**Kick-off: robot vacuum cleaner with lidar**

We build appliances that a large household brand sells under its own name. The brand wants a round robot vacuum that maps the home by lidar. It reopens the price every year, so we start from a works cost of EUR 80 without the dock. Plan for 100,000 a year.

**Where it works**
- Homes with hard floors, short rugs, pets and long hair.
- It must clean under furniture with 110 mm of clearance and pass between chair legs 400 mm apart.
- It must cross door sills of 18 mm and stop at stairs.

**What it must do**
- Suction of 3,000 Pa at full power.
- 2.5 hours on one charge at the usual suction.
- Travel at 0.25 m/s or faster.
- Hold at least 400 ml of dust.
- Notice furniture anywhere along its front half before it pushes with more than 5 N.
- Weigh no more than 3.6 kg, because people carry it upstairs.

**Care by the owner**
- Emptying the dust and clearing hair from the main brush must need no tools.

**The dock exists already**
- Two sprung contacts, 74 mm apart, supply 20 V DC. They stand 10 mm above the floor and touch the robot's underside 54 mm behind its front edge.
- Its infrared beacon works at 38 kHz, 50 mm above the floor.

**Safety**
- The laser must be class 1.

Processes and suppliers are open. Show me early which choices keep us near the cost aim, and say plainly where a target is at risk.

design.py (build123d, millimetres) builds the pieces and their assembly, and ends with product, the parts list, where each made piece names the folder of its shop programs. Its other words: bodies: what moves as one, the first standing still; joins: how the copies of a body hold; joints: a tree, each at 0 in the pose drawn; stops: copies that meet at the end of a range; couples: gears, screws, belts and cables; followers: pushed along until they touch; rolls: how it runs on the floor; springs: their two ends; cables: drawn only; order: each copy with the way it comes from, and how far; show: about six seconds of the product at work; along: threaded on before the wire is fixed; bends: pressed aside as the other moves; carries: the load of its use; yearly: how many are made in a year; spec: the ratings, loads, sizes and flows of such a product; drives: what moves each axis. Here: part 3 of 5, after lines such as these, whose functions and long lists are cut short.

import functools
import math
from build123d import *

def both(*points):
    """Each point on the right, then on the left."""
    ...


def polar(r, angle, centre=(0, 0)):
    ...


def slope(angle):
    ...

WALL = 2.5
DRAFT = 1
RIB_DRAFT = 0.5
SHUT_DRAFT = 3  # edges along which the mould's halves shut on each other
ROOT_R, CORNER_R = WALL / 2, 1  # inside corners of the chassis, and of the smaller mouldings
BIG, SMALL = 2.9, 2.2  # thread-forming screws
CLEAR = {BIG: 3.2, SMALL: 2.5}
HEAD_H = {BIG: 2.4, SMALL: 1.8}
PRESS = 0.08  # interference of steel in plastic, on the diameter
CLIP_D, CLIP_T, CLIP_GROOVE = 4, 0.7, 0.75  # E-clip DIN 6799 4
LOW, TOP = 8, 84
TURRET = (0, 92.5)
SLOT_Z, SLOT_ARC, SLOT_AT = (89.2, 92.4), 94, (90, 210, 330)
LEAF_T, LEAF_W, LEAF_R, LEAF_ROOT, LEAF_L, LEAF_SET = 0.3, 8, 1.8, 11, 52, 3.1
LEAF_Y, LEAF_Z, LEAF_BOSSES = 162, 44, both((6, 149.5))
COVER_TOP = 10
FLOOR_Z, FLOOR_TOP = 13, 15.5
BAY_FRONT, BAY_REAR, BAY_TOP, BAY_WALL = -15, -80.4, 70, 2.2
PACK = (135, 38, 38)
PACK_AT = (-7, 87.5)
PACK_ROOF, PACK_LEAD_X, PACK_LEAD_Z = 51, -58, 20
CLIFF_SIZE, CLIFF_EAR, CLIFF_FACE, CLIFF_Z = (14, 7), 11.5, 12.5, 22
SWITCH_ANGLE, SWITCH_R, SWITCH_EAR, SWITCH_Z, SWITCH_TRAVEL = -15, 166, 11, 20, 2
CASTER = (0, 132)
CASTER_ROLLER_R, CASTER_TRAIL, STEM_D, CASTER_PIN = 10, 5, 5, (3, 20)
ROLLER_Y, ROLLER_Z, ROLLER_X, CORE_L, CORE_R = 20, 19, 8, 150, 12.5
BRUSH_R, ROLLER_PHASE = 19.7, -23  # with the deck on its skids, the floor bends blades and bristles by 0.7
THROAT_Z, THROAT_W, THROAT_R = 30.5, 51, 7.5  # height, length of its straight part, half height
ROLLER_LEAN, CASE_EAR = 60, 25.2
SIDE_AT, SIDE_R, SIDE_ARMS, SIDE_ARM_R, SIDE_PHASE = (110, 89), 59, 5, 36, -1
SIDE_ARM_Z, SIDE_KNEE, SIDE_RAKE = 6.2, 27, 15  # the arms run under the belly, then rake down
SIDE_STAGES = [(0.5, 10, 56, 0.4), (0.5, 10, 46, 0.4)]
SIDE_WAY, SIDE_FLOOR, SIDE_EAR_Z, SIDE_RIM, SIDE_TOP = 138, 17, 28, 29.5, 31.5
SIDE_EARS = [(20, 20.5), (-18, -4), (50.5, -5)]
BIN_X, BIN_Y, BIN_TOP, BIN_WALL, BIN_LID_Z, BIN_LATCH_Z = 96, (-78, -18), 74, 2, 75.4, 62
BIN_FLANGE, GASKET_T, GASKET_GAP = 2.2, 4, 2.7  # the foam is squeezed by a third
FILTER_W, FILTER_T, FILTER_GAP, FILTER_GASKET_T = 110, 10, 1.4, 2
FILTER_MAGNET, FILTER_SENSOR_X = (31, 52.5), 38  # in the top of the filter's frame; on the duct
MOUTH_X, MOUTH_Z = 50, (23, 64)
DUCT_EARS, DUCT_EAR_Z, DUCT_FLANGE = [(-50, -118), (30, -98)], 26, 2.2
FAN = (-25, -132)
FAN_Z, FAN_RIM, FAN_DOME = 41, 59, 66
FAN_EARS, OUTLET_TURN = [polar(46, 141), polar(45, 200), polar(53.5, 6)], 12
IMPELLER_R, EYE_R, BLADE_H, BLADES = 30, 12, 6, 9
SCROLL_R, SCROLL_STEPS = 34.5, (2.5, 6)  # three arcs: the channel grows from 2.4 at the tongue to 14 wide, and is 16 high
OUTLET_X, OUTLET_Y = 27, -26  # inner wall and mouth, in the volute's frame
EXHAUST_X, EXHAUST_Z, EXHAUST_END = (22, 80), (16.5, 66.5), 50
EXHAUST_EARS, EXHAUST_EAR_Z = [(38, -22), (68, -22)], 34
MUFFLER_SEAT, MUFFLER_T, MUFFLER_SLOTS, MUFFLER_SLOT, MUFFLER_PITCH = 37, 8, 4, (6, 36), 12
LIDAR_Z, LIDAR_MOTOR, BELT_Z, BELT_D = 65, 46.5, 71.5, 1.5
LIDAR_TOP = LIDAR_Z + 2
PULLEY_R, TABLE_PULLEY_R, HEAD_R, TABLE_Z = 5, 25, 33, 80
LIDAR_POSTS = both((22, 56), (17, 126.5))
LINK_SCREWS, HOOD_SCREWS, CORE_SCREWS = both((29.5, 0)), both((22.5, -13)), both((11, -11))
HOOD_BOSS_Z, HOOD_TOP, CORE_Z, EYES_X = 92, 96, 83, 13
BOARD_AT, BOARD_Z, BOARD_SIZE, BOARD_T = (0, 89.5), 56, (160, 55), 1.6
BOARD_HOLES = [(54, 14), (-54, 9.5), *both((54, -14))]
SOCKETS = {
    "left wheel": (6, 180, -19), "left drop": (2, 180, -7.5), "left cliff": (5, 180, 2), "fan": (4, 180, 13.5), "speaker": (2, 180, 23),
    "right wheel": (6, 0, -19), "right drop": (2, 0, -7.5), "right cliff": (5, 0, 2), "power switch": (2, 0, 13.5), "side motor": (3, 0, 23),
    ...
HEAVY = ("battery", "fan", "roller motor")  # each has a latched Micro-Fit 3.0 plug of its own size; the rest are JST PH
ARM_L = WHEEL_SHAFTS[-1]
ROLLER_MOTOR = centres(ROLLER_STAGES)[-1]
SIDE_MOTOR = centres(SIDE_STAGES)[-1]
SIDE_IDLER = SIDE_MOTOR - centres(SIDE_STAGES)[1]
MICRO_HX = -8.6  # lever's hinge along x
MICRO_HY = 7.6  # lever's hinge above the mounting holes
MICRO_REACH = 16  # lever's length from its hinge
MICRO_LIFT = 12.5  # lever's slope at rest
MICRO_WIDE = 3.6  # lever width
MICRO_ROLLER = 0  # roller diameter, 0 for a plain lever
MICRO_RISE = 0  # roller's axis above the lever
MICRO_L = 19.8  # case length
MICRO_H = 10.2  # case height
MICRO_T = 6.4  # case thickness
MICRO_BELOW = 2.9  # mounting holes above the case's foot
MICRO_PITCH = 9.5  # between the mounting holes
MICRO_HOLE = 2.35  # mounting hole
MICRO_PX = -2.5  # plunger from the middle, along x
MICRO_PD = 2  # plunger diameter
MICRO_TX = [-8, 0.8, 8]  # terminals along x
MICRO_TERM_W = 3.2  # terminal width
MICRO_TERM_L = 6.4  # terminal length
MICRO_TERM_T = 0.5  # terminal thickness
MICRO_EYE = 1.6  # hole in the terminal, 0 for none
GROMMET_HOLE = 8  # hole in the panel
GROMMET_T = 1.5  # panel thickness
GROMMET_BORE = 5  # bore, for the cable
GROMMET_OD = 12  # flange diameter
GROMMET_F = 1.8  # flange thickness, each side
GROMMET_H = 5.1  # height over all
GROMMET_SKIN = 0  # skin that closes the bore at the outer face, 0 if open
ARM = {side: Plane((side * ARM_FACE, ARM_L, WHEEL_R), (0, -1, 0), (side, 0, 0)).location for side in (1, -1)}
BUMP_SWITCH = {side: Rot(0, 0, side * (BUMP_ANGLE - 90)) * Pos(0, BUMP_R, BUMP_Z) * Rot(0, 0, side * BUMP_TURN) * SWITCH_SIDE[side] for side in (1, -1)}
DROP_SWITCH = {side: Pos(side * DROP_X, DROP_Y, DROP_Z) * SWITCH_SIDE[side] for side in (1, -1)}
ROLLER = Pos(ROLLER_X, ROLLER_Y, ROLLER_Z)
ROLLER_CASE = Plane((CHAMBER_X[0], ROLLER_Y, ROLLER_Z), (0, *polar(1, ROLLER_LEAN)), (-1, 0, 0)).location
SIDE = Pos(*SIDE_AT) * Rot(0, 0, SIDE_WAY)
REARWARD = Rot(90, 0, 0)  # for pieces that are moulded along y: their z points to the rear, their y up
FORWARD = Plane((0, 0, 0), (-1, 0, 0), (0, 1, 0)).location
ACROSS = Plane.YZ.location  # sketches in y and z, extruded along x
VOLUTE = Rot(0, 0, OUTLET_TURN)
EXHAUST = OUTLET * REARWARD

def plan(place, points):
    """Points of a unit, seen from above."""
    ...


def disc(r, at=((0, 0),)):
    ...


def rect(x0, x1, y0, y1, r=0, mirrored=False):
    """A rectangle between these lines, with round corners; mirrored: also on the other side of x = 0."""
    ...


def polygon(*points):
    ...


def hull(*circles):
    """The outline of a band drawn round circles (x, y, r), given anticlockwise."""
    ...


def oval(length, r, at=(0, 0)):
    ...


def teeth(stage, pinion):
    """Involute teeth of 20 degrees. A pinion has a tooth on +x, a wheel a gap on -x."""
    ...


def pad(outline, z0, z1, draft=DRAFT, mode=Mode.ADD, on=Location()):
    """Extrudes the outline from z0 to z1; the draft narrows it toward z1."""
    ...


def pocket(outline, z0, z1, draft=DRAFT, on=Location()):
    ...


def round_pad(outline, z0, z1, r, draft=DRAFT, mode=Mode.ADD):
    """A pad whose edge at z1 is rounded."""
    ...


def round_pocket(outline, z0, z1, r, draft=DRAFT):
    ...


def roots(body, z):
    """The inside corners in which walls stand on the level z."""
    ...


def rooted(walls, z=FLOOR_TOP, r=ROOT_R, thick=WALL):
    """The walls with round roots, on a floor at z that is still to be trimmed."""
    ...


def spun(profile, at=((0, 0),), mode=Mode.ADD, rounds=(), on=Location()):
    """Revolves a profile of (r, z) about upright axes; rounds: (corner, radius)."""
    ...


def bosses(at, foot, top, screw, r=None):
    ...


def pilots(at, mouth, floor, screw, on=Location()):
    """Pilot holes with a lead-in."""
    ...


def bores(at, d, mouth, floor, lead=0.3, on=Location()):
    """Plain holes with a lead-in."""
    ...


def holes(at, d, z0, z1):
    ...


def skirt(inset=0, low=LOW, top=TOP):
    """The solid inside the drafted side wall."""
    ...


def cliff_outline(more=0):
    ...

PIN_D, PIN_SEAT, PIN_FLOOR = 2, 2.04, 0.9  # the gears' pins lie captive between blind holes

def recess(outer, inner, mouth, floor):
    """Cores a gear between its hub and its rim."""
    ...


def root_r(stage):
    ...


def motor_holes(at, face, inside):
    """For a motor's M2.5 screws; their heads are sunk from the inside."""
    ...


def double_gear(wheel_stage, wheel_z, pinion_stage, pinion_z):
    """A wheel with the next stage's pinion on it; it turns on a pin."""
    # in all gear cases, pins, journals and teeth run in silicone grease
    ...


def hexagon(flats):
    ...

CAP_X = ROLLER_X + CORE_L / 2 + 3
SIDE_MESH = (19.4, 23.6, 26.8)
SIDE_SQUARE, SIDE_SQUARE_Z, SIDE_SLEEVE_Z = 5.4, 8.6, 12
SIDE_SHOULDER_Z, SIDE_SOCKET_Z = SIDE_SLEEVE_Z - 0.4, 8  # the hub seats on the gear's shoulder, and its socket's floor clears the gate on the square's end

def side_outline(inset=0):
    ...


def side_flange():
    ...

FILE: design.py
def make_side_case():
    floor = SIDE_FLOOR + 1.8
    with BuildPart() as case:
        pad(side_outline(), SIDE_EAR_Z, SIDE_FLOOR)
        pad(side_flange(), SIDE_EAR_Z, SIDE_RIM, 0)
        round_pocket(side_outline(1.7), SIDE_RIM, floor, CORNER_R)
        pad(disc(7.9), SIDE_FLOOR, SIDE_SLEEVE_Z)
        fillet(roots(case, SIDE_FLOOR), CORNER_R)
        bores([(0, 0)], 12 - PRESS, floor, floor - 5.6, 0.5)  # bush 8 x 12 x 6
        holes([(0, 0)], 8.6, SIDE_SLEEVE_Z, floor)
        pad(disc(2.4, [(SIDE_IDLER, 0)]), floor, SIDE_MESH[0] - 0.2)
        pad(disc(2.4, [(SIDE_IDLER, 0)]), SIDE_FLOOR, SIDE_FLOOR - 1)
        bores([(SIDE_IDLER, 0)], PIN_SEAT, SIDE_MESH[0] - 0.2, SIDE_FLOOR + 0.1, 0.2)
        holes(SIDE_EARS, CLEAR[BIG], SIDE_EAR_Z, SIDE_RIM)
    return case.part


def make_side_lid():
    with BuildPart() as lid:
        pad(side_flange(), SIDE_RIM, SIDE_TOP, 0)
        pad(disc(2.4, [(SIDE_IDLER, 0)]), SIDE_RIM, SIDE_MESH[2] + 0.2)
        bores([(SIDE_IDLER, 0)], PIN_SEAT, SIDE_MESH[2] + 0.2, SIDE_RIM + 0.2, 0.2)
        pad(rect(-5, -3.4, -3, 3), SIDE_RIM, SIDE_MESH[1] - 0.1)  # keeps the output wheel down
        holes([(SIDE_MOTOR, 0)], 6.5, SIDE_RIM, SIDE_TOP)
        motor_holes([(SIDE_MOTOR, 8.5), (SIDE_MOTOR, -8.5)], SIDE_TOP, SIDE_RIM)  # 500 motor
        holes(SIDE_EARS, CLEAR[BIG], SIDE_RIM, SIDE_TOP)
    return lid.part


def make_side_idler():
    return double_gear(SIDE_STAGES[0], SIDE_MESH[1:], SIDE_STAGES[1], SIDE_MESH[:2])


def make_side_gear():
    top, half = SIDE_MESH[1] - 0.3, SIDE_SQUARE / 2
    with BuildPart() as gear:
        pad(teeth(SIDE_STAGES[1], False), SIDE_MESH[0], top, 0)
        spun([(0, SIDE_SHOULDER_Z), (3.6, SIDE_SHOULDER_Z), (3.95, SIDE_MESH[0] - 6.2), (3.95, SIDE_MESH[0]), (0, SIDE_MESH[0])])
        pad(rect(-half, half, -half, half, 0.8), SIDE_SHOULDER_Z, SIDE_SQUARE_Z, RIB_DRAFT)
        recess(root_r(SIDE_STAGES[1]) - 1.3, 5.4, top, top - 2)
        pocket(disc(2.2), top, SIDE_SQUARE_Z + 7.4)
        pilots([(0, 0)], SIDE_SQUARE_Z, SIDE_SQUARE_Z + 6, SMALL)
    return gear.part


SIDE_HUB_Z, SIDE_SCREW_Z, SIDE_DISC_Z, SIDE_DISC_R, SIDE_HEX = 5, 6.8, LOW + 0.4, 11.5, 10.8
ARMS = [Rot(0, 0, SIDE_PHASE + k * 360 / SIDE_ARMS) for k in range(SIDE_ARMS)]
RAKED = Pos(SIDE_KNEE, 0, SIDE_ARM_Z) * Rot(0, 90 + SIDE_RAKE, 0)  # its z runs from an arm's knee down toward the floor
ARM_R, TUFT_R, TUFT_ROOT, SOCKET_L = 1.4, 1.2, 3.5, SIDE_ARM_R - SIDE_KNEE
TUFT_ON_FLOOR = [(44, 2, 1.7), (SIDE_R, 3.2, 2.8)]  # radius, half width, half height


def make_tuft():
    """As the floor bends it: left free it runs on at the rake, and its tip lies 3.5 lower."""
    with BuildPart() as tuft:
        with BuildSketch(Plane(RAKED).offset(TUFT_ROOT), Plane(RAKED).offset(SOCKET_L + 0.3)):
            Circle(TUFT_R)
        for r, wide, high in TUFT_ON_FLOOR:
            with BuildSketch(Plane((r, 0, high), (0, 0, -1), (1, 0, 0))):
                Ellipse(high, wide)
        loft(ruled=True)
    return tuft.part


def make_side_hub():
    half = SIDE_SQUARE / 2 + 0.05
    with BuildPart() as hub:
        pad(hexagon(SIDE_HEX), SIDE_DISC_Z, SIDE_HUB_Z)
        pad(disc(5.2), SIDE_DISC_Z, SIDE_SHOULDER_Z)
        pocket(rect(-half, half, -half, half, 0.6).moved(Rot(0, 0, SIDE_WAY)), SIDE_SHOULDER_Z, SIDE_SOCKET_Z, 0)
        pocket(disc(2.6), SIDE_HUB_Z, SIDE_SCREW_Z, 3)
        holes([(0, 0)], CLEAR[SMALL], SIDE_SCREW_Z, SIDE_SOCKET_Z)
    return hub.part


def make_side_brush():
    """Soft arms on a cone that rides up on a rug's edge; moulded over the hub and the tufts."""
    with BuildPart() as arm:
        with BuildSketch(Plane((8, 0, SIDE_ARM_Z), z_dir=(1, 0, 0))):
            Circle(ARM_R)
        extrude(amount=SIDE_KNEE - 8 + 0.6)
        spun([(0, -0.2), (ARM_R - 0.25, -0.2), (2, TUFT_ROOT - 0.8), (2, SOCKET_L), (TUFT_R, SOCKET_L), (TUFT_R, TUFT_ROOT), (0, TUFT_ROOT)], on=RAKED)
        pad(rect(7, SIDE_DISC_R + 0.2, -ARM_R + 0.1, ARM_R - 0.1), SIDE_ARM_Z, SIDE_DISC_Z, 0)
    with BuildPart() as brush:
        spun([(0, SIDE_HUB_Z), (7, SIDE_HUB_Z), (SIDE_DISC_R, SIDE_DISC_Z - 0.5), (SIDE_DISC_R, SIDE_DISC_Z), (0, SIDE_DISC_Z)])
        add([arm.part.moved(place) for place in ARMS])
        pocket(hexagon(SIDE_HEX), SIDE_DISC_Z, SIDE_HUB_Z)
    return brush.part


# ---------------------------------------------------------------- bin, duct and fan

BIN_MIDDLE = sum(BIN_Y) / 2
BIN_FLOOR = FLOOR_TOP + BIN_WALL


def bin_outline(more=0):
    return rect(-BIN_X - more, BIN_X + more, BIN_Y[0] - more, BIN_Y[1] + more, 8 + more)


def bin_room():
    return round_pad(bin_outline(-BIN_WALL), BIN_TOP, BIN_FLOOR, CORNER_R, mode=Mode.PRIVATE)


def bin_windows():
    """The dirt's way in and the air's way out."""
    inlet = pad(oval(THROAT_W, THROAT_R, (0, THROAT_Z)), -BIN_Y[1] + 5, -30, 0, Mode.PRIVATE, REARWARD)
    outlet = pad(rect(-MOUTH_X + 1, MOUTH_X - 1, MOUTH_Z[0] + 1, MOUTH_Z[1] - 1, 3), -BIN_Y[0] - 5, 130, 0, Mode.PRIVATE, REARWARD)
    return inlet - bin_room(), outlet - bin_room()


FILTER_Y = BIN_Y[0] + BIN_WALL + (BIN_TOP - BIN_FLOOR) * slope(DRAFT)  # the foot of the wall on which the filter lies


def make_bin():
    with BuildPart() as tub:
        round_pad(bin_outline(), BIN_TOP, FLOOR_TOP, CORNER_R + BIN_WALL)  # the round leads it past the gasket and the boot
        pad(bin_outline(BIN_FLANGE), BIN_TOP, BIN_TOP - 2, 0)
        fillet(roots(tub, BIN_TOP - 2), CORNER_R)
        for y in (-5, 0, 5):  # the lid's latches catch under these
            pad(rect(BIN_X - 1, BIN_X + BIN_FLANGE - 0.05, BIN_MIDDLE + y - 0.7, BIN_MIDDLE + y + 0.7, mirrored=True), BIN_TOP - 2, BIN_LATCH_Z, RIB_DRAFT)
        with BuildPart(mode=Mode.SUBTRACT) as room:
            pad(bin_outline(-BIN_WALL), BIN_TOP, BIN_FLOOR)
            with BuildPart(mode=Mode.SUBTRACT):  # a chimney behind the inlet keeps the dirt in
                half = THROAT_W / 2 + THROAT_R + 4
                pad(rect(-half, half, BIN_Y[1] - 17, 0, 5), BIN_FLOOR, 46, RIB_DRAFT)
                pocket(rect(-half + 1.5, half - 1.5, BIN_Y[1] - 15.5, 5, 3.5), 46, BIN_FLOOR, RIB_DRAFT)
            x, y = FILTER_W / 2 + 0.1, FILTER_Y + FILTER_GAP + FILTER_T + 0.02
            pocket(rect(x, x + 2.2, BIN_Y[0], y + 2.2, mirrored=True), BIN_FLOOR, BIN_TOP - 4, RIB_DRAFT)  # cheeks for the filter
            upright = room.edges().filter_by(lambda edge: edge.bounding_box().size.Z > 20).filter_by_position(Axis.X, -x - 3, x + 3)
            fillet(upright - upright.filter_by_position(Axis.Y, FILTER_Y + 1, BIN_Y[1] - 5), CORNER_R)  # where they join the walls
            fillet(room.edges().filter_by_position(Axis.Z, FLOOR_TOP, BIN_FLOOR + 0.01), CORNER_R)
        pad(rect(x - 3.5, x + 1.5, y, y + 2.2, mirrored=True), BIN_FLOOR, BIN_TOP - 4, RIB_DRAFT)  # their lips wedge it onto its gasket
        add(bin_windows(), mode=Mode.SUBTRACT)
    return tub.part


BIN_SKIRT = BIN_FLANGE + 0.25
GRIP_Y = BIN_MIDDLE + 6
GRIPS = [rect(-24, 24, GRIP_Y + way * 4, GRIP_Y + way * 19, 5) for way in (1, -1)]


def bin_latch_lanes(inner, outer, low):
    """The latches, and the windows over their barbs, narrow downward."""
    return pad(rect(inner, outer, BIN_MIDDLE - 7.5, BIN_MIDDLE + 7.5, mirrored=True), BIN_LID_Z + 2, low, SHUT_DRAFT, Mode.PRIVATE)


def bin_latch_windows():
    return bin_latch_lanes(BIN_X + 0.4, BIN_X + BIN_SKIRT + 0.9, BIN_LATCH_Z - 0.05)


def make_bin_lid():
    top, x = BIN_LID_Z + 2, BIN_X + BIN_SKIRT
    with BuildPart() as lid:
        pad(bin_outline(BIN_SKIRT + 1.6), BIN_TOP - 2, top)
        pocket(bin_outline(BIN_SKIRT), BIN_TOP - 2, BIN_LID_Z)
        pocket(rect(BIN_X, BIN_X + 6, BIN_MIDDLE - 9, BIN_MIDDLE + 9, mirrored=True), BIN_TOP - 2, BIN_LID_Z)
        add(bin_latch_windows(), mode=Mode.SUBTRACT)
        latch = [(0, top), (1.5, top), (1.35, BIN_LATCH_Z - 3), (0.3, BIN_LATCH_Z - 3), (-1.1, BIN_LATCH_Z - 0.7), (-1.1, BIN_LATCH_Z - 0.05), (-0.12, BIN_LATCH_Z - 0.05)]
        with BuildPart():
            for side in (1, -1):
                pad(polygon(*((side * (x + a), z) for a, z in latch)), -BIN_Y[1], -BIN_Y[0], 0, on=Plane.XZ.location)
            add(Compound(bin_latch_lanes(x - 5, x + 5, BIN_LATCH_Z - 3).solids()), mode=Mode.INTERSECT)
        for grip in GRIPS:  # two finger wells
            round_pad(offset(grip, 1.8, mode=Mode.PRIVATE), BIN_LID_Z, top - 13, CORNER_R + 1.8, 3)
            round_pocket(grip, top, top - 11.2, CORNER_R, 3)
        fillet(roots(lid, BIN_LID_Z).filter_by_position(Axis.X, -BIN_X / 2, BIN_X / 2), CORNER_R)
    return lid.part


def make_bin_gasket():
    with BuildPart() as gasket:
        pad(bin_outline(BIN_FLANGE) - bin_outline(-BIN_WALL), 0, 2, 0)
    return gasket.part


FILTER_H, FILTER_OPENING = BIN_LID_Z - BIN_FLOOR - 0.6, (48, 6, 48)  # the opening's half width, foot and top
FILTER = Pos(0, FILTER_Y, BIN_FLOOR) * Rot(DRAFT, 0, 0) * Pos(0, FILTER_GAP, 0)


def make_filter():
    """Pleated paper behind a mesh, in a frame with wedge rails. Two catches click under the top of the bin's outlet, through which a finger frees them. x across, y through it, z up."""
    (half, foot, top), pleats, catch = FILTER_OPENING, 24, MOUTH_Z[1] - 1.1 - BIN_FLOOR
    with BuildPart() as panel:
        pad(rect(-FILTER_W / 2, FILTER_W / 2, 0, FILTER_T), 0, FILTER_H, 0)
        chamfer(panel.edges().group_by(Axis.Z)[0], CORNER_R)
        pocket(rect(-half, half, 0, FILTER_T), foot, top, 0)
        with BuildSketch(Plane.XY.offset(foot)):
            with Locations((0, FILTER_T / 2)), GridLocations(2 * half / pleats, 0, pleats, 1):
                Rectangle(2, FILTER_T - 2)
        extrude(amount=top - foot)
        for k in (1, 2):
            pad(rect(-half, half, FILTER_T - 1, FILTER_T), foot + k * (top - foot) / 3 - 1, foot + k * (top - foot) / 3 + 1, 0)
        for side in (1, -1):
            pad(polygon((FILTER_T, CORNER_R), (FILTER_T + FILTER_H * slope(DRAFT + RIB_DRAFT), FILTER_H), (FILTER_T, FILTER_H)), side * (FILTER_W / 2 - 3), side * FILTER_W / 2, 0, on=ACROSS)
            pad(polygon((0, catch - 5), (0, catch), (-FILTER_GAP - 0.6, catch), (-FILTER_GAP - 0.6, catch - 0.6), (-1, catch - 5)), side * (half - 16), side * (half - 11), 0, on=ACROSS)
        pad(rect(half - 11, half + 2, -1, 0, mirrored=True), catch - 5, catch, 0)
        bores([FILTER_MAGNET], 6.1, 0, -3, on=REARWARD)
    return panel.part


def filter_seal():
    """Outside and inside of the filter's gasket: half width, foot, top, corner radius."""
    _, foot, top = FILTER_OPENING
    return (FILTER_W / 2 - CORNER_R, CORNER_R, top + 6, 3), (FILTER_W / 2 - 4.5, foot - 1, top + 1, 1)


def make_filter_gasket():
    outside, inside = (rect(-half, half, foot, top, r) for half, foot, top, r in filter_seal())
    with BuildPart() as gasket:
        pad(outside - inside, 0, FILTER_GASKET_T, 0)
    return gasket.part


BIN_BACK = Pos(0, BIN_Y[0], BIN_TOP) * Rot(DRAFT, 0, 0) * Pos(0, 0, -BIN_TOP) * REARWARD  # the bin's drafted rear wall
DUCT_FACE, DUCT_STEP, DUCT_END, SNOUT_Z, SNOUT_HALF = -BAY_REAR - 0.8, 90, -FAN[1] + 20, (MOUTH_Z[0] - 2, FAN_Z - GASKET_GAP), 21


def mouth(more):
    return rect(-MOUTH_X - more, MOUTH_X + more, MOUTH_Z[0] - more, MOUTH_Z[1] + more, 3 + more)


def make_duct():
    """From the filter to the fan's eye. Moulded along z, which points to the rear."""
    leaning = REARWARD.inverse() * BIN_BACK  # the flange leans as the bin's wall does
    with BuildPart() as duct:
        pad(mouth(6), DUCT_FACE, DUCT_FACE + 4, 0)
        pocket(mouth(8), GASKET_GAP + DUCT_FLANGE, 10, 0, leaning)
        pad(mouth(2), DUCT_FACE, DUCT_STEP)
        fillet(duct.edges().filter_by(lambda edge: edge.is_interior), CORNER_R)
        snout = round_pad(rect(FAN[0] - SNOUT_HALF, FAN[0] + SNOUT_HALF, SNOUT_Z[0] + 0.2, SNOUT_Z[1] + 0.4, 4), DUCT_STEP - 2, DUCT_END, CORNER_R + 2, RIB_DRAFT, Mode.PRIVATE)
        with BuildPart():
            add(rooted(snout, DUCT_STEP, CORNER_R, 2))
            pad(mouth(2), DUCT_FACE, DUCT_STEP + 1.5 * CORNER_R, DRAFT, Mode.INTERSECT)
            add(snout)
        for x, y in DUCT_EARS:
            half = 1 + (-y - DUCT_FACE - 2) * slope(RIB_DRAFT)
            pad(rect(x - 2.9, x + 6, DUCT_EAR_Z - half, DUCT_EAR_Z + half), DUCT_FACE + 2, -y + 4, RIB_DRAFT)
        round_pocket(mouth(0), DUCT_FACE, DUCT_STEP - 2, CORNER_R)
        pocket(mouth(8), 0, GASKET_GAP, 0, leaning)
        round_pocket(rect(FAN[0] - SNOUT_HALF + 2, FAN[0] + SNOUT_HALF - 2, SNOUT_Z[0] + 2.2, SNOUT_Z[1] - 1.6, 2), DUCT_STEP - 2 - CORNER_R, DUCT_END - 2, CORNER_R, RIB_DRAFT)
        pocket(disc(EYE_R + 1.5, [FAN]), SNOUT_Z[1] - 4, FAN_Z, 0, REARWARD.inverse())
        pocket(disc(CLEAR[SMALL] / 2, DUCT_EARS), DUCT_EAR_Z - 3, DUCT_EAR_Z + 3, 0, REARWARD.inverse())
    return duct.part


def make_duct_gasket():
    with BuildPart() as gasket:
        pad(mouth(5.5) - mouth(0), 0, GASKET_T, 0)
    return gasket.part


def make_fan_gasket():
    with BuildPart() as gasket:
        pad(disc(EYE_R + 5.5) - disc(EYE_R + 1.5), 0, GASKET_T, 0)
    return gasket.part


# The exhaust's pieces lie in the volute's frame: x across the outlet, y up, z toward the vents
SCROLL_CENTRES = [(-SCROLL_STEPS[0] / 2, SCROLL_STEPS[0] / 2), (SCROLL_STEPS[0] / 2, SCROLL_STEPS[0] / 2), (SCROLL_STEPS[0] / 2, SCROLL_STEPS[0] / 2 - SCROLL_STEPS[1])]
SCROLL_RADII = [SCROLL_R + sum(SCROLL_STEPS[:k]) for k in range(3)]
OUTLET_SIDE = SCROLL_CENTRES[2][0] + SCROLL_RADII[2]
OUTLET_WINDOW = (OUTLET_X, OUTLET_SIDE, FAN_Z + 2, FAN_RIM)
EXHAUST_FACE = GASKET_GAP - OUTLET_Y
MUFFLER_SLOTS_AT = [(sum(EXHAUST_X) / 2 + (k - (MUFFLER_SLOTS - 1) / 2) * MUFFLER_PITCH, sum(EXHAUST_Z) / 2) for k in range(MUFFLER_SLOTS)]


def outlet_window(more=0):
    x0, x1, z0, z1 = OUTLET_WINDOW
    return rect(x0 - more, x1 + more, z0 - more, z1 + more, 1 + more)


def exhaust_outline(inset=0):
    return rect(EXHAUST_X[0] + inset, EXHAUST_X[1] - inset, EXHAUST_Z[0] + inset, EXHAUST_Z[1] - inset, 4 - inset)


def behind_vents():
    """The room inside the vent panel, in the exhaust's frame."""
    return skirt(WALL + 0.1, -20, 120).moved(EXHAUST.inverse())


def make_exhaust_duct():
    """Spreads the fan's jet over the muffler, and leads it to the vents; its rim follows the vent panel."""
    with BuildPart() as duct:
        pad(exhaust_outline(), EXHAUST_END, EXHAUST_FACE)
        round_pocket(exhaust_outline(2), EXHAUST_END, EXHAUST_FACE + 2, CORNER_R)
        add(behind_vents(), mode=Mode.INTERSECT)
        pocket(outlet_window(), EXHAUST_FACE, EXHAUST_FACE + 2, 0)
        for (left, _), (right, _) in zip(MUFFLER_SLOTS_AT, MUFFLER_SLOTS_AT[1:]):  # ribs that carry the muffler
            for z in (EXHAUST_Z[0] + 1, EXHAUST_Z[1] - 6):
                pad(rect((left + right) / 2 - 0.7, (left + right) / 2 + 0.7, z, z + 5), EXHAUST_FACE + 2, MUFFLER_SEAT)
        for x, y in EXHAUST_EARS:
            half = 1 + (EXHAUST_FACE + y) * slope(RIB_DRAFT)
            pad(rect(x - 6, x + 6, EXHAUST_EAR_Z - half, EXHAUST_EAR_Z + half), EXHAUST_FACE, -y - 3.5, RIB_DRAFT)
        pocket(disc(CLEAR[SMALL] / 2, EXHAUST_EARS), EXHAUST_EAR_Z - 3, EXHAUST_EAR_Z + 3, 0, REARWARD.inverse())
    return duct.part


def make_outlet_gasket():
    with BuildPart() as gasket:
        pad(outlet_window(4) - outlet_window(), 0, GASKET_T, 0)
    return gasket.part


def make_muffler():
    """Open-cell foam that fills the exhaust duct; the air leaves through its pores and slots."""
    wide, high = MUFFLER_SLOT
    with BuildPart() as foam:
        pad(exhaust_outline(2), 0, MUFFLER_T, 0)
        for x, z in MUFFLER_SLOTS_AT:
            pocket(rect(x - wide / 2, x + wide / 2, z - high / 2, z + high / 2, 2), 0, MUFFLER_T, 0)
    return foam.part


NECK_T, NECK_GAP = 1.2, 0.3  # the shroud's neck runs in the volute's eye
SHROUD_Z = FAN_Z + 3
BACK_Z = SHROUD_Z + 1.2 + BLADE_H
HUB_FOOT, NUT_H, SHAFT_FLAT = BACK_Z - 4, 4, 1.1
FAN_MOTOR_SCREWS = [polar(17.5, 30 + 120 * k) for k in range(3)]


def scroll(more=0, past=0):
    """The volute's inside: a spiral from the tongue round to the outlet."""
    x = OUTLET_X - more
    tongue = 360 - math.degrees(math.acos((x - SCROLL_CENTRES[0][0]) / (SCROLL_R + more)))
    with BuildSketch() as outline:
        with BuildLine():
            arcs = [CenterArc(centre, r + more, start, end - start) for centre, r, start, end in zip(SCROLL_CENTRES, SCROLL_RADII, (180, 90, 0), (tongue, 180, 90))]
            Polyline(arcs[0] @ 1, (x, OUTLET_Y - past), (OUTLET_SIDE + more, OUTLET_Y - past), arcs[2] @ 0)
        make_face()
    return outline.sketch.moved(VOLUTE)


def make_volute():
    with BuildPart() as volute:
        for x, y in FAN_EARS:
            pad(hull((x, y, 6.5), (x * 0.7, y * 0.7, 8)), FAN_Z, FAN_Z + GROMMET_T, 0)
        pad(scroll(2.15) + rect(OUTLET_X - 6, OUTLET_X, OUTLET_Y, OUTLET_Y + 3).moved(VOLUTE), FAN_Z, FAN_RIM)  # the mouth's face runs on to the spiral
        loft([scroll(0.1, 10).moved(Pos(0, 0, FAN_RIM)), scroll(-0.2, 10).moved(Pos(0, 0, FAN_Z + 2))], ruled=True, mode=Mode.SUBTRACT)
        fillet(roots(volute, FAN_Z + 2), CORNER_R)
        bores([(0, 0)], 2 * (EYE_R + NECK_T + NECK_GAP), FAN_Z + 2, FAN_Z)
        holes(FAN_EARS, GROMMET_HOLE, FAN_Z, FAN_Z + GROMMET_T)
    return volute.part


def make_volute_cover():
    with BuildPart() as cover:
        pad(scroll(1.9), FAN_RIM, FAN_RIM + 2, 0)
        pad(scroll() - scroll(-1.1, 10), FAN_RIM, FAN_RIM - 1.2, 0)  # lip that locates it for welding
        pad(disc(16), FAN_RIM + 2, FAN_DOME)
        fillet(roots(cover, FAN_RIM + 2), CORNER_R)
        bosses(FAN_MOTOR_SCREWS, FAN_RIM + 2, FAN_DOME, SMALL)
        pocket(disc(14.3), FAN_RIM, FAN_DOME)
        pilots(FAN_MOTOR_SCREWS, FAN_DOME, FAN_DOME - 6, SMALL)
    return cover.part


def make_impeller():
    with BuildPart() as impeller:
        spun([(0, HUB_FOOT), (2.9, HUB_FOOT), (3.2, BACK_Z), (IMPELLER_R, BACK_Z), (IMPELLER_R, BACK_Z + 1.5), (0, BACK_Z + 1.5)])
        with BuildSketch() as blade:  # swept back against the turn, which is clockwise from above
            with BuildLine():
                spine = [(EYE_R, 0), (21, 32), (IMPELLER_R - 0.7, 55)]
                faces = [[polar(r, a + way * math.degrees(0.9 / r)) for r, a in spine] for way in (1, -1)]
                ThreePointArc(*faces[0])
                ThreePointArc(*faces[1])
                Line(faces[0][0], faces[1][0])
                Line(faces[0][2], faces[1][2])
            make_face()
        for k in range(BLADES):
            pad(blade.sketch.moved(Rot(0, 0, k * 360 / BLADES)), BACK_Z, BACK_Z - BLADE_H)
        bores([(0, 0)], 3.05, BACK_Z + 1.5, BACK_Z + 1)
        pocket(disc(1.525) & rect(-2, SHAFT_FLAT + 0.03, -2, 2), BACK_Z + 1, HUB_FOOT, 0)  # for the shaft's flat
    return impeller.part


def make_shroud():
    with BuildPart() as shroud:
        z = SHROUD_Z + 1.2
        spun([(EYE_R, FAN_Z + 0.3), (EYE_R + NECK_T, FAN_Z + 0.3), (EYE_R + NECK_T, SHROUD_Z), (IMPELLER_R + 0.4, SHROUD_Z), (IMPELLER_R + 0.4, z + 0.6), (IMPELLER_R - 0.6, z + 0.6), (IMPELLER_R - 0.65, z), (EYE_R, z)], rounds=[(2, 0.6)])
    return shroud.part


# ---------------------------------------------------------------- lidar and main board

BEARING_Z = LIDAR_TOP + 2.5
LIDAR_EARS = [(x - TURRET[0], y - TURRET[1]) for x, y in LIDAR_POSTS]
INDEX_R = 30

def lidar_outline(inset=0):
    return hull((0, 0, HEAD_R + 1.5 - inset), (0, -LIDAR_MOTOR, 14 - inset))


# Three springy fingers hold each ring of the 6805: the ring's radius, 1 if they lie outside it, their root and the ring's far face
INNER_CATCH, OUTER_CATCH, CATCH_ANGLES = (12.5, -1, LIDAR_TOP, BEARING_Z + 7), (18.5, 1, TABLE_Z - 2, BEARING_Z), (30, 150, 270)


def catch_strips(r, out, root, face, section):
    """Three narrow strips of a revolved section, given as (distance from the ring, z)."""
    way = math.copysign(1, face - root)
    whole = spun([(r + out * u, z) for u, z in section], mode=Mode.PRIVATE)
    return [whole & pad(rect(5, 25, -2.8, 2.8).moved(Rot(0, 0, angle)), root - 3 * way, face + 2 * way, SHUT_DRAFT, Mode.PRIVATE) for angle in CATCH_ANGLES]


def catch_windows(r, out, root, face):
    """The room under the barbs, which the mould reaches through the floor."""
    way = math.copysign(1, face - root)
    return catch_strips(r, out, root, face, [(-1.3, root - 2 * way), (0.12, root - 2 * way), (0.12, face + 0.05 * way), (-1.3 + (abs(face - root) + 2) * slope(SHUT_DRAFT), face + 0.05 * way)])


def catches(r, out, root, face):
    way = math.copysign(1, face - root)
    for angle in CATCH_ANGLES:
        pocket(rect(r - 2.9, r + 2.4, -4.1, 4.1).moved(Rot(0, 0, angle)), face, root, RIB_DRAFT)
    add(catch_windows(r, out, root, face), mode=Mode.SUBTRACT)
    barb = [(1.3, 1.1), (0.1, 1.1), (-0.35, 0.3), (-0.35, 0.05), (0.03, 0.05)]
    add(catch_strips(r, out, root, face, [(0.12, root), (1.4, root), *((u, face + way * z) for u, z in barb)]))


def lidar_bore():
    return pad(disc(11.1), LIDAR_Z, BEARING_Z + 7, SHUT_DRAFT, Mode.PRIVATE)


def make_lidar_base():
    with BuildPart() as base:
        for x, y in LIDAR_EARS:
            pad(hull((x, y, 4), (x * 0.6, y * 0.6, 6)), LIDAR_Z, LIDAR_TOP, 0)
        pad(lidar_outline(), LIDAR_Z, BELT_Z + 2.5)
        round_pocket(lidar_outline(1.6), BELT_Z + 2.5, LIDAR_TOP, 0.8)
        pocket(disc(3.4, LIDAR_EARS), BELT_Z + 2.5, LIDAR_TOP)
        seat = 12.5 + PRESS / 2  # 6805 ZZ
        spun([(10, LIDAR_TOP), (14.1, LIDAR_TOP), (14, BEARING_Z), (seat, BEARING_Z), (seat, BEARING_Z + 6.4), (seat - 0.4, BEARING_Z + 7), (10, BEARING_Z + 7)])
        add(lidar_bore(), mode=Mode.SUBTRACT)
        catches(*INNER_CATCH)
        bosses(LINK_SCREWS, LIDAR_TOP, LIDAR_Z + 7, SMALL)
        pilots(LINK_SCREWS, LIDAR_Z, LIDAR_Z + 5.6, SMALL)
        pocket(rect(-2.7, 2.7, INDEX_R - 3, INDEX_R + 2.7), LIDAR_Z, LIDAR_TOP + 0.8, 0)  # for the index fork
        holes([(0, -LIDAR_MOTOR)], 6.1, LIDAR_Z, LIDAR_TOP)
        holes(both((8.5, -LIDAR_MOTOR)), 2.2, LIDAR_Z, LIDAR_TOP)  # 300 motor, M2
        holes(LIDAR_EARS, CLEAR[BIG], LIDAR_Z, LIDAR_TOP)
    return base.part


GROOVE_Z = (BELT_Z - 1.3, BELT_Z + 1.3)


def belt_groove(r):
    """A vee in which the belt's middle lies at radius r."""
    floor = r - BELT_D / 2
    spun([(floor, BELT_Z - 0.5), (r + 1.2, GROOVE_Z[0]), (r + 1.2, GROOVE_Z[1]), (floor, BELT_Z + 0.5)], mode=Mode.SUBTRACT)


def make_turntable():
    under, seat, rim = TABLE_Z - 2, 18.5 - PRESS / 2, TABLE_PULLEY_R + 0.9
    with BuildPart() as table:
        spun([(10.5, TABLE_Z), (HEAD_R, TABLE_Z), (HEAD_R, under), (rim + 0.1, under), (rim, BEARING_Z - 0.3), (rim - 2.8, BEARING_Z - 0.3), (rim - 2.9, under), (20.4, under), (20.3, BEARING_Z), (seat + 0.4, BEARING_Z),
              (seat, BEARING_Z + 0.5), (seat, BEARING_Z + 7), (17, BEARING_Z + 7), (17, under), (10.5, under)])
        catches(*OUTER_CATCH)
        belt_groove(TABLE_PULLEY_R)
        for k in range(15):  # index fins, one of them short
            pad(rect(INDEX_R - 0.6, INDEX_R + 0.6, -3, 3 if k else 0).moved(Rot(0, 0, 24 * k)), under, under - 3, RIB_DRAFT)
        bosses(CORE_SCREWS, TABLE_Z, CORE_Z, SMALL)
        pilots(CORE_SCREWS, CORE_Z, under, SMALL)
        bosses(HOOD_SCREWS, TABLE_Z, HOOD_BOSS_Z, SMALL)
        pilots(HOOD_SCREWS, HOOD_BOSS_Z, HOOD_BOSS_Z - 7.5, SMALL)
    return table.part


SCAN_Z = sum(SLOT_Z) / 2


def hood_room():
    return spun([(0, TABLE_Z), (HEAD_R - 1.5, TABLE_Z), (HEAD_R - 1.8, HOOD_TOP - 1.5), (0, HOOD_TOP - 1.5)], mode=Mode.PRIVATE, rounds=[(2, 0.5)])


def hood_windows():
    return pad(disc(3, both((EYES_X, SCAN_Z))), 20, 60, 0, Mode.PRIVATE, FORWARD) - hood_room()


def make_lidar_hood():
    with BuildPart() as hood:
        spun([(0, TABLE_Z), (HEAD_R, TABLE_Z), (HEAD_R - 0.3, HOOD_TOP), (0, HOOD_TOP)], rounds=[(2, 1.5)])
        add(hood_room(), mode=Mode.SUBTRACT)
        pad(disc(4, HOOD_SCREWS), HOOD_TOP - 1.5, HOOD_BOSS_Z)
        pocket(disc(2.6, HOOD_SCREWS), HOOD_TOP, HOOD_BOSS_Z + 1.5)
        holes(HOOD_SCREWS, CLEAR[SMALL], HOOD_BOSS_Z, HOOD_TOP)
        add(hood_windows(), mode=Mode.SUBTRACT)
    return hood.part


def make_lidar_pulley():
    with BuildPart() as pulley:
        spun([(0, BELT_Z - 2.3), (PULLEY_R + 0.9, BELT_Z - 2.3), (PULLEY_R + 0.9, BELT_Z + 2.3), (0, BELT_Z + 2.3)])
        belt_groove(PULLEY_R)
        bores([(0, 0)], 2 - PRESS, BELT_Z - 2.3, BELT_Z + 2.3, 0.2)
    return pulley.part


def make_main_board():
    with BuildPart() as board:
        pad(rect(-BOARD_SIZE[0] / 2, BOARD_SIZE[0] / 2, -BOARD_SIZE[1] / 2, BOARD_SIZE[1] / 2, 1), 0, BOARD_T, 0)
        holes(BOARD_HOLES, 2.7, 0, BOARD_T)
        holes([plan(BOARD.inverse() * socket_place(name), [(0, HEAVY_PEG)])[0] for name in HEAVY], 3, 0, BOARD_T)  # Micro-Fit 3.0: the headers' pegs
    return board.part


# ---------------------------------------------------------------- bought parts


def screw(d, length, head_d, head_h, pointed):
    """A pan head screw with a cross recess; it bears on z = 0."""
    tip = (0.1 * d, 0.8 * d) if pointed else (0.38 * d, 0.12 * d)
    with BuildPart() as part:
        spun([(0, -length), (tip[0], -length), (d / 2, tip[1] - length), (d / 2, 0), (head_d / 2, 0), (head_d / 2, 0.5 * head_h), (0.3 * head_d, head_h), (0, head_h)])
        pocket(rect(-0.26 * head_d, 0.26 * head_d, -0.11 * d, 0.11 * d) + rect(-0.11 * d, 0.11 * d, -0.26 * head_d, 0.26 * head_d), head_h, 0.4 * head_h, 0)
    return part.part


@functools.cache
def tapping(d, length):
    return screw(d, length, {BIG: 5.5, SMALL: 4.2}[d], HEAD_H[d], True)


@functools.cache
def machine_screw(d, length):
    return screw(d, length, 2 * d, {2: 1.6, 2.5: 2.1}[d], False)


def ring(bore, outside, length):
    """A washer, bush or bearing ring on z = 0."""
    with BuildPart() as part:
        spun([(bore / 2, 0), (outside / 2, 0), (outside / 2, length), (bore / 2, length)])
    return part.part


def dowel(d, length, edge=None):
    r, edge = d / 2, edge or 0.1 * d
    with BuildPart() as part:
        spun([(0, 0), (r - edge, 0), (r, edge), (r, length - edge), (r - edge, length), (0, length)])
    return part.part


def make_e_clip():
    """DIN 6799 4, open toward +x."""
    with BuildPart() as clip:
        pad(disc(4.5) - disc(CLIP_D / 2) - rect(0, 5, -1.67, 1.67), 0, CLIP_T, 0)
    return clip.part


def can_motor(d, length, boss, shaft_d, screw_x, thread, tabs=2.5, encoder=False):
    """A brushed motor whose face is z = 0; the can lies below."""
    with BuildPart() as motor:
        spun([(0, boss[1]), (boss[0] / 2, boss[1]), (boss[0] / 2, 0), (d / 2, 0), (d / 2, 2.5 - length), (d / 2 - 0.5, 2.5 - length), (d / 2 - 0.5, -length), (0, -length)], rounds=[(3, 0.8)])
        pad(rect(d * 0.33 - 0.2, d * 0.33 + 0.2, -1.2, 1.2, mirrored=True), -length, -length - tabs, 0)  # terminals
        if encoder:  # Hall board on the terminals, with its socket
            pad(disc(d / 2 - 0.7), -length - 1, -length - 2.4, 0)
            pad(rect(7.8, 11.3, -5, 5), -length - 2.4, -length - 5.8, 0)
        holes([(0, 0)], shaft_d + 0.04, boss[1], -length - 3 if encoder else -3)
        holes(both((screw_x, 0)), thread, 0, -3)
    return motor.part


def motor_shaft(d, top, bottom=-2.9, magnet=False):
    with BuildPart() as shaft:
        spun([(0, bottom), (d / 2, bottom), (d / 2, top - 0.2), (d / 2 - 0.2, top), (0, top)])
        if magnet:  # the encoder's eight-pole disc
            pad(disc(7), bottom, bottom + 2.6, 0)
    return shaft.part


def pinion(stage, bore, length):
    with BuildPart() as part:
        pad(teeth(stage, True), 0, length, 0)
        holes([(0, 0)], bore, 0, length)
    return part.part


def make_fan_stator():
    """Mounting plate, driver board, bearing tube and wound stator."""
    with BuildPart() as stator:
        pad(hull(*((x, y, 3.2) for x, y in FAN_MOTOR_SCREWS)) + disc(16), FAN_DOME, FAN_DOME + 1.2, 0)
        pad(rect(-11, 11, -11, 11, 3), FAN_DOME + 1.2, FAN_DOME + 2.8, 0)
        pad(rect(-11, -5, -5, 5), FAN_DOME + 2.8, FAN_DOME + 6, 0)
        spun([(1.52, FAN_DOME), (4.5, FAN_DOME), (4.5, FAN_DOME - 2.5), (10.5, FAN_DOME - 2.5), (10.5, FAN_DOME - 9), (1.52, FAN_DOME - 9)])
        holes(FAN_MOTOR_SCREWS, CLEAR[SMALL], FAN_DOME, FAN_DOME + 1.2)
    return stator.part


def make_fan_rotor():
    bell = FAN_DOME - 11
    with BuildPart() as rotor:
        spun([(0, HUB_FOOT - NUT_H - 1), (1.5, HUB_FOOT - NUT_H - 1), (1.5, BACK_Z + 1.5), (3.5, BACK_Z + 1.5), (3.5, bell), (13, bell), (13, FAN_DOME - 1.5), (10.9, FAN_DOME - 1.5), (10.9, bell + 1), (3, bell + 1), (3, FAN_DOME - 9.05),
              (1.5, FAN_DOME - 9.05), (1.5, FAN_DOME - 0.5), (0, FAN_DOME - 0.5)])
        pocket(rect(SHAFT_FLAT, 2, -2, 2), HUB_FOOT - NUT_H - 1, BACK_Z + 1.2, 0)
    return rotor.part


def make_fan_nut():
    with BuildPart() as nut:
        pad(hexagon(5.5), 0, 2.4, 0)
        spun([(0, 2.4), (2.6, 2.4), (2.6, NUT_H - 0.4), (2.2, NUT_H), (0, NUT_H)])  # nylon insert
        holes([(0, 0)], 3, 0, NUT_H)
    return nut.part


def make_grommet_grommet():
    with BuildPart() as grommet:
        with Locations((0, 0, GROMMET_F / 2), (0, 0, -GROMMET_T - GROMMET_F / 2)):
            Cylinder(GROMMET_OD / 2, GROMMET_F)
        fillet(grommet.edges(), 0.4 * GROMMET_F)
        with Locations((0, 0, -GROMMET_T / 2)):
            Cylinder(GROMMET_HOLE / 2, GROMMET_T)  # the groove that the panel sits in
        with Locations((0, 0, GROMMET_F - GROMMET_SKIN)):
            Cylinder(GROMMET_BORE / 2, GROMMET_H - GROMMET_SKIN, align=(Align.CENTER, Align.CENTER, Align.MAX), mode=Mode.SUBTRACT)
        rims = grommet.edges().filter_by(GeomType.CIRCLE).filter_by(lambda e: abs(e.radius - GROMMET_BORE / 2) < 0.01).sort_by(Axis.Z)
        fillet(rims[:1] if GROMMET_SKIN else rims, 0.2 * GROMMET_F)
    return grommet.part


def make_link_board():
    """The lidar's fixed board with its power coil and index fork."""
    with BuildPart() as board:
        pad(disc(HEAD_R - 0.3), LIDAR_Z - 1.6, LIDAR_Z, 0)
        spun([(7.5, LIDAR_Z), (10.2, LIDAR_Z), (10.2, BEARING_Z + 6), (7.5, BEARING_Z + 6)])
        pad(rect(-2.5, 2.5, INDEX_R - 2.8, INDEX_R + 2.5), LIDAR_Z, TABLE_Z - 2.8, 0)
        pocket(rect(-2.5, 2.5, INDEX_R - 1.4, INDEX_R + 1.2), TABLE_Z - 5.6, TABLE_Z, 0)
        holes(LINK_SCREWS, CLEAR[SMALL], LIDAR_Z - 1.6, LIDAR_Z)
    return board.part


def make_range_finder():
    """Laser and line camera on their board, with the turning coil below."""
    with BuildPart() as finder:
        pad(rect(-17, 17, -15, 20, 2), CORE_Z, CORE_Z + 1.6, 0)
        pad(rect(-17, 17, -5, 20, 2), CORE_Z + 1.6, HOOD_TOP - 2, 0)
        pad(disc(2.9, both((EYES_X, SCAN_Z))), 20, 26, 0, on=FORWARD)
        spun([(4, CORE_Z), (6.8, CORE_Z), (6.8, BEARING_Z), (4, BEARING_Z)])
        holes(CORE_SCREWS, CLEAR[SMALL], CORE_Z, CORE_Z + 1.6)
    return finder.part


def make_lidar_belt():
    way = math.degrees(math.asin((TABLE_PULLEY_R - PULLEY_R) / LIDAR_MOTOR))
    small = (0, -LIDAR_MOTOR)
    with BuildPart() as belt:
        with BuildLine() as middle:
            Line(polar(PULLEY_R, -way, small), polar(TABLE_PULLEY_R, -way))
            CenterArc((0, 0), TABLE_PULLEY_R, -way, 180 + 2 * way)
            Line(polar(TABLE_PULLEY_R, 180 + way), polar(PULLEY_R, 180 + way, small))
            CenterArc(small, PULLEY_R, 180 + way, 180 - 2 * way)
        with BuildSketch(Plane((*polar(PULLEY_R, -way, small), 0), z_dir=(*polar(1, 90 - way), 0))):
            Circle(BELT_D / 2)
        sweep(path=middle.wire())
    return belt.part


def make_micro_case():
    top = MICRO_H - MICRO_BELOW
    with BuildPart() as case:
        with Locations((0, top - MICRO_H / 2, MICRO_T / 2)):
            Box(MICRO_L, MICRO_H, MICRO_T)
        chamfer(case.edges().filter_by(Axis.Z), 0.4)
        with Locations((-MICRO_PITCH / 2, 0, MICRO_T / 2), (MICRO_PITCH / 2, 0, MICRO_T / 2)):
            Cylinder(MICRO_HOLE / 2, MICRO_T, mode=Mode.SUBTRACT)
        with Locations((MICRO_PX, top - 1.4, MICRO_T / 2)):
            Box(MICRO_PD + 0.9, 2.8, MICRO_PD + 0.1, mode=Mode.SUBTRACT)  # the plunger's guide
        with Locations((MICRO_HX, MICRO_HY, MICRO_T / 2)):
            Cylinder(0.65, MICRO_WIDE + 0.2, mode=Mode.SUBTRACT)  # groove for the lever's hinge
        with BuildSketch(Plane.XY.offset(MICRO_T - 1.2)):
            with Locations((0, top - MICRO_H / 2)):
                Rectangle(MICRO_L, MICRO_H)
                Rectangle(MICRO_L - 0.4, MICRO_H - 0.4, mode=Mode.SUBTRACT)
        extrude(amount=0.15, mode=Mode.SUBTRACT)  # joint of case and cover
    return case.part


def make_micro_lever():
    under = (MICRO_PX - MICRO_HX) * math.tan(math.radians(MICRO_LIFT)) + MICRO_HY  # the lever's height over the plunger
    foot = MICRO_H - MICRO_BELOW - 1
    with BuildPart() as lever:
        with Locations(Location((MICRO_HX, MICRO_HY, MICRO_T / 2), (0, 0, MICRO_LIFT))):
            Cylinder(0.6, MICRO_WIDE)  # rolled end, the hinge
            with Locations((MICRO_REACH / 2, 0, 0)):
                Box(MICRO_REACH, 0.3, MICRO_WIDE)
            if MICRO_ROLLER:
                with Locations((MICRO_REACH, MICRO_RISE / 2 + 0.3, MICRO_WIDE / 2 - 0.15), (MICRO_REACH, MICRO_RISE / 2 + 0.3, 0.15 - MICRO_WIDE / 2)):
                    Box(2, MICRO_RISE + 0.9, 0.3)  # ears
                with Locations((MICRO_REACH, MICRO_RISE, 0)):
                    Cylinder(MICRO_ROLLER / 2, MICRO_WIDE - 0.6)
                    Cylinder(0.6, MICRO_WIDE + 0.4)
        with Locations(Location((MICRO_PX, (under - 0.1 + foot) / 2, MICRO_T / 2), (90, 0, 0))):
            Cylinder(MICRO_PD / 2, under - 0.1 - foot)  # the plunger, which follows the lever
    return lever.part


def make_micro_terminals():
    with BuildPart() as tabs:
        with Locations(*[(x, -MICRO_BELOW - MICRO_TERM_L / 2, MICRO_T / 2) for x in MICRO_TX]):
            Box(MICRO_TERM_T, MICRO_TERM_L, MICRO_TERM_W)
        if MICRO_EYE:
            with Locations(*[Location((x, -MICRO_BELOW - MICRO_TERM_L + 2.2, MICRO_T / 2), (0, 90, 0)) for x in MICRO_TX]):
                Cylinder(MICRO_EYE / 2, 2, mode=Mode.SUBTRACT)
    return tabs.part


def make_power_switch():
    """Its x points out through the wall."""
    with BuildPart() as case:
        pad(rect(-2.5, 4.8, -7.5, 7.5, 0.5), LOW + 0.2, SWITCH_Z + 1.2, 0)
        pad(oval(2 * SWITCH_EAR, 2.5).moved(Rot(0, 0, 90)), SWITCH_Z, SWITCH_Z + 1.2, 0)
        holes([(0, SWITCH_EAR), (0, -SWITCH_EAR)], CLEAR[SMALL], SWITCH_Z, SWITCH_Z + 1.2)
        pocket(rect(1.5, 4.8, -2 - SWITCH_TRAVEL / 2, 2 + SWITCH_TRAVEL / 2), LOW + 1.2, LOW + 3.6, 0)
    return case.part


def make_power_slider():
    with BuildPart() as slider:
        pad(rect(1.55, 4.85, -2, 2), LOW + 1.25, LOW + 3.55, 0)
        pad(rect(4.85, 9.4, -4.4, 4.4, 0.6), LOW + 0.2, LOW + 4.3, 0)
        pocket(rect(9, 9.4, -5, 5), LOW + 1.9, LOW + 2.6, 0)
    return slider.part


def make_cliff_sensor():
    with BuildPart() as sensor:
        pad(cliff_outline(), CLIFF_FACE, CLIFF_Z + 4, 0)
        pad(hull((0, 0, 3), (CLIFF_EAR, 0, 3)), CLIFF_Z, CLIFF_Z + 1.6, 0)
        holes([(CLIFF_EAR, 0)], CLEAR[SMALL], CLIFF_Z, CLIFF_Z + 1.6)
        holes(both((3.3, 0)), 4.4, CLIFF_FACE, CLIFF_FACE + 1)  # emitter and receiver
    return sensor.part


FILTER_SENSOR = Pos(FILTER_SENSOR_X, -DUCT_FACE, MOUTH_Z[1] + 2) * Rot(DRAFT, 0, 0) * Pos(0, -8.3)


def make_filter_sensor():
    """Feels the filter's magnet, 16 away (2.5 mT): without bin and filter the fan doesn't start."""
    with BuildPart() as sensor:
        pad(rect(-10, 10, -4, 4, 1), 0, 4, 0)
    return sensor.part


def make_dock_receiver():
    with BuildPart() as receiver:
        pad(hull((0, 0, 3.2), (0, 12, 5)), 0, 1.6, 0)
        pad(rect(-14, 14, 10, 22, 2), 0, 7, 0)
        holes([(0, 0)], CLEAR[SMALL], 0, 1.6)
    return receiver.part


def make_battery():
    (long, wide, high), x, z = PACK, PACK_LEAD_X - PACK_AT[0], PACK_LEAD_Z - COVER_TOP
    with BuildPart() as pack:
        pad(rect(-wide / 2, wide / 2, 0, high, 8), -long / 2, long / 2, 0, on=Plane.YZ.location)
        pad(rect(x - 6.5, x + 6.5, wide / 2 - 1, wide / 2 + PLUG_OUT), z - 2, z + 2, 0)  # its plug, which is pulled from below
    return pack.part


def make_speaker():
    """28 mm; the sound leaves at z = 0, downward."""
    with BuildPart() as speaker:
        spun([(0, 1.2), (5, 1.9), (11.5, 0.6), (12, 0), (14, 0), (14, 1.1), (11.4, 3.1), (6.75, 3.1), (6.75, 5), (0, 5)])
        pad(rect(-10.7, -7.1, -2.5, 2.5), 3.1, 3.7, 0)  # solder tags
    return speaker.part


def make_key_pad():
    with BuildPart() as keys:
        pad(rect(-27.5, 27.5, -12.5, 12.5, 4), 0, 1.2, 0)
        pad(disc(6, both((15, 0))), 1.2, 2, 30)
    return keys.part


SOCKET_DEEP, SOCKET_H, PLUG_OUT = 7.6, 4.8, 2.5
HEAVY_DEEP, HEAVY_H, HEAVY_OUT, HEAVY_PEG = 9.9, 7.4, 6, 4.6


def socket(ways):
    """JST PH side-entry header with its keyed plug; its mouth is at y = 0 and faces -y."""
    half = ways + 0.95
    with BuildPart() as part:
        pad(rect(-half, half, 0, SOCKET_DEEP), 0, SOCKET_H, 0)
        pad(rect(0.5 - half, half - 0.5, -PLUG_OUT, 0), 0.5, SOCKET_H - 0.4, 0)
        pocket(rect(-0.6, 0.6, -PLUG_OUT, 4), SOCKET_H - 0.8, SOCKET_H, 0)  # keyway
    return part.part


def heavy_socket(ways):
    """Micro-Fit 3.0 right-angle header in two rows, with its latched plug; it lies as the others do."""
    half = 0.75 * ways + 1.83
    with BuildPart() as part:
        pad(rect(-half, half, 0, HEAVY_DEEP), 0, HEAVY_H, 0)
        pad(rect(1.4 - half, half - 1.4, -HEAVY_OUT, 0), 0.3, HEAVY_H, 0)
        pad(rect(-1.7, 1.7, 1 - HEAVY_OUT, 4), HEAVY_H, HEAVY_H + 2.5, 0)  # latch
    return part.part


# ---------------------------------------------------------------- assembly
# Of a pair, copy 1 is on the right and copy 2 on the left.

SIDES = {1: "right", -1: "left"}
FLIP, ABOUT = Rot(180, 0, 0), Rot(0, 0, 180)
MOTOR_SCREW_R = {"wheel": 8.5, "roller": 8, "side": 8.5, "lidar": 8.5}
LIDAR, BLOWER, SWIVEL, BOARD = Pos(*TURRET), Pos(*FAN), Pos(*CASTER), Pos(*BOARD_AT, BOARD_Z)
WHEEL_MOTOR = [ARM[side] * Rot(0, 0, -side * 90) for side in SIDES]
AXLES = [ARM[side] * Pos(ARM_L, 0) for side in SIDES]
ROLLER_DRIVE = ROLLER_CASE * Pos(ROLLER_MOTOR, 0) * Rot(0, 0, 90)
SIDE_DRIVE = SIDE * Pos(SIDE_MOTOR, 0, SIDE_TOP) * FLIP * Rot(0, 0, 90)
LIDAR_DRIVE = LIDAR * Pos(0, -LIDAR_MOTOR, LIDAR_Z)
BRUSH = ROLLER * Rot(ROLLER_LEAN + ROLLER_PHASE, 0, 0)
IDLE_END, DRIVEN_END = (BRUSH * Pos(side * CORE_L / 2, 0) * Rot(0, side * 90, 90) for side in SIDES)
CAP = Pos(CAP_X, ROLLER_Y, ROLLER_Z) * ACROSS
CASTER_AXLE = SWIVEL * Pos(0, -CASTER_TRAIL, CASTER_ROLLER_R) * ACROSS
LEAVES = Pos(0, LEAF_Y, LEAF_Z - LEAF_W / 2 - 2) * REARWARD
SWITCHES = [*BUMP_SWITCH.values(), *DROP_SWITCH.values()]


def at(points, z, turn=Location(), on=Location()):
    return [on * Pos(x, y, z) * turn for x, y in points]


def socket_place(name):
    _, way, along = SOCKETS[name]
    x, y = polar(BOARD_SIZE[way % 180 // 90] / 2, way)
    return BOARD * Pos(*((along, y) if way % 180 else (x, along)), BOARD_T) * Rot(0, 0, way + 90)


def socket_piece(name):
    return f"{name.split()[0].title()} socket" if name in HEAVY else f"Socket {SOCKETS[name][0]}"


def sockets(piece):
    return [name for name in SOCKETS if socket_piece(name) == piece]
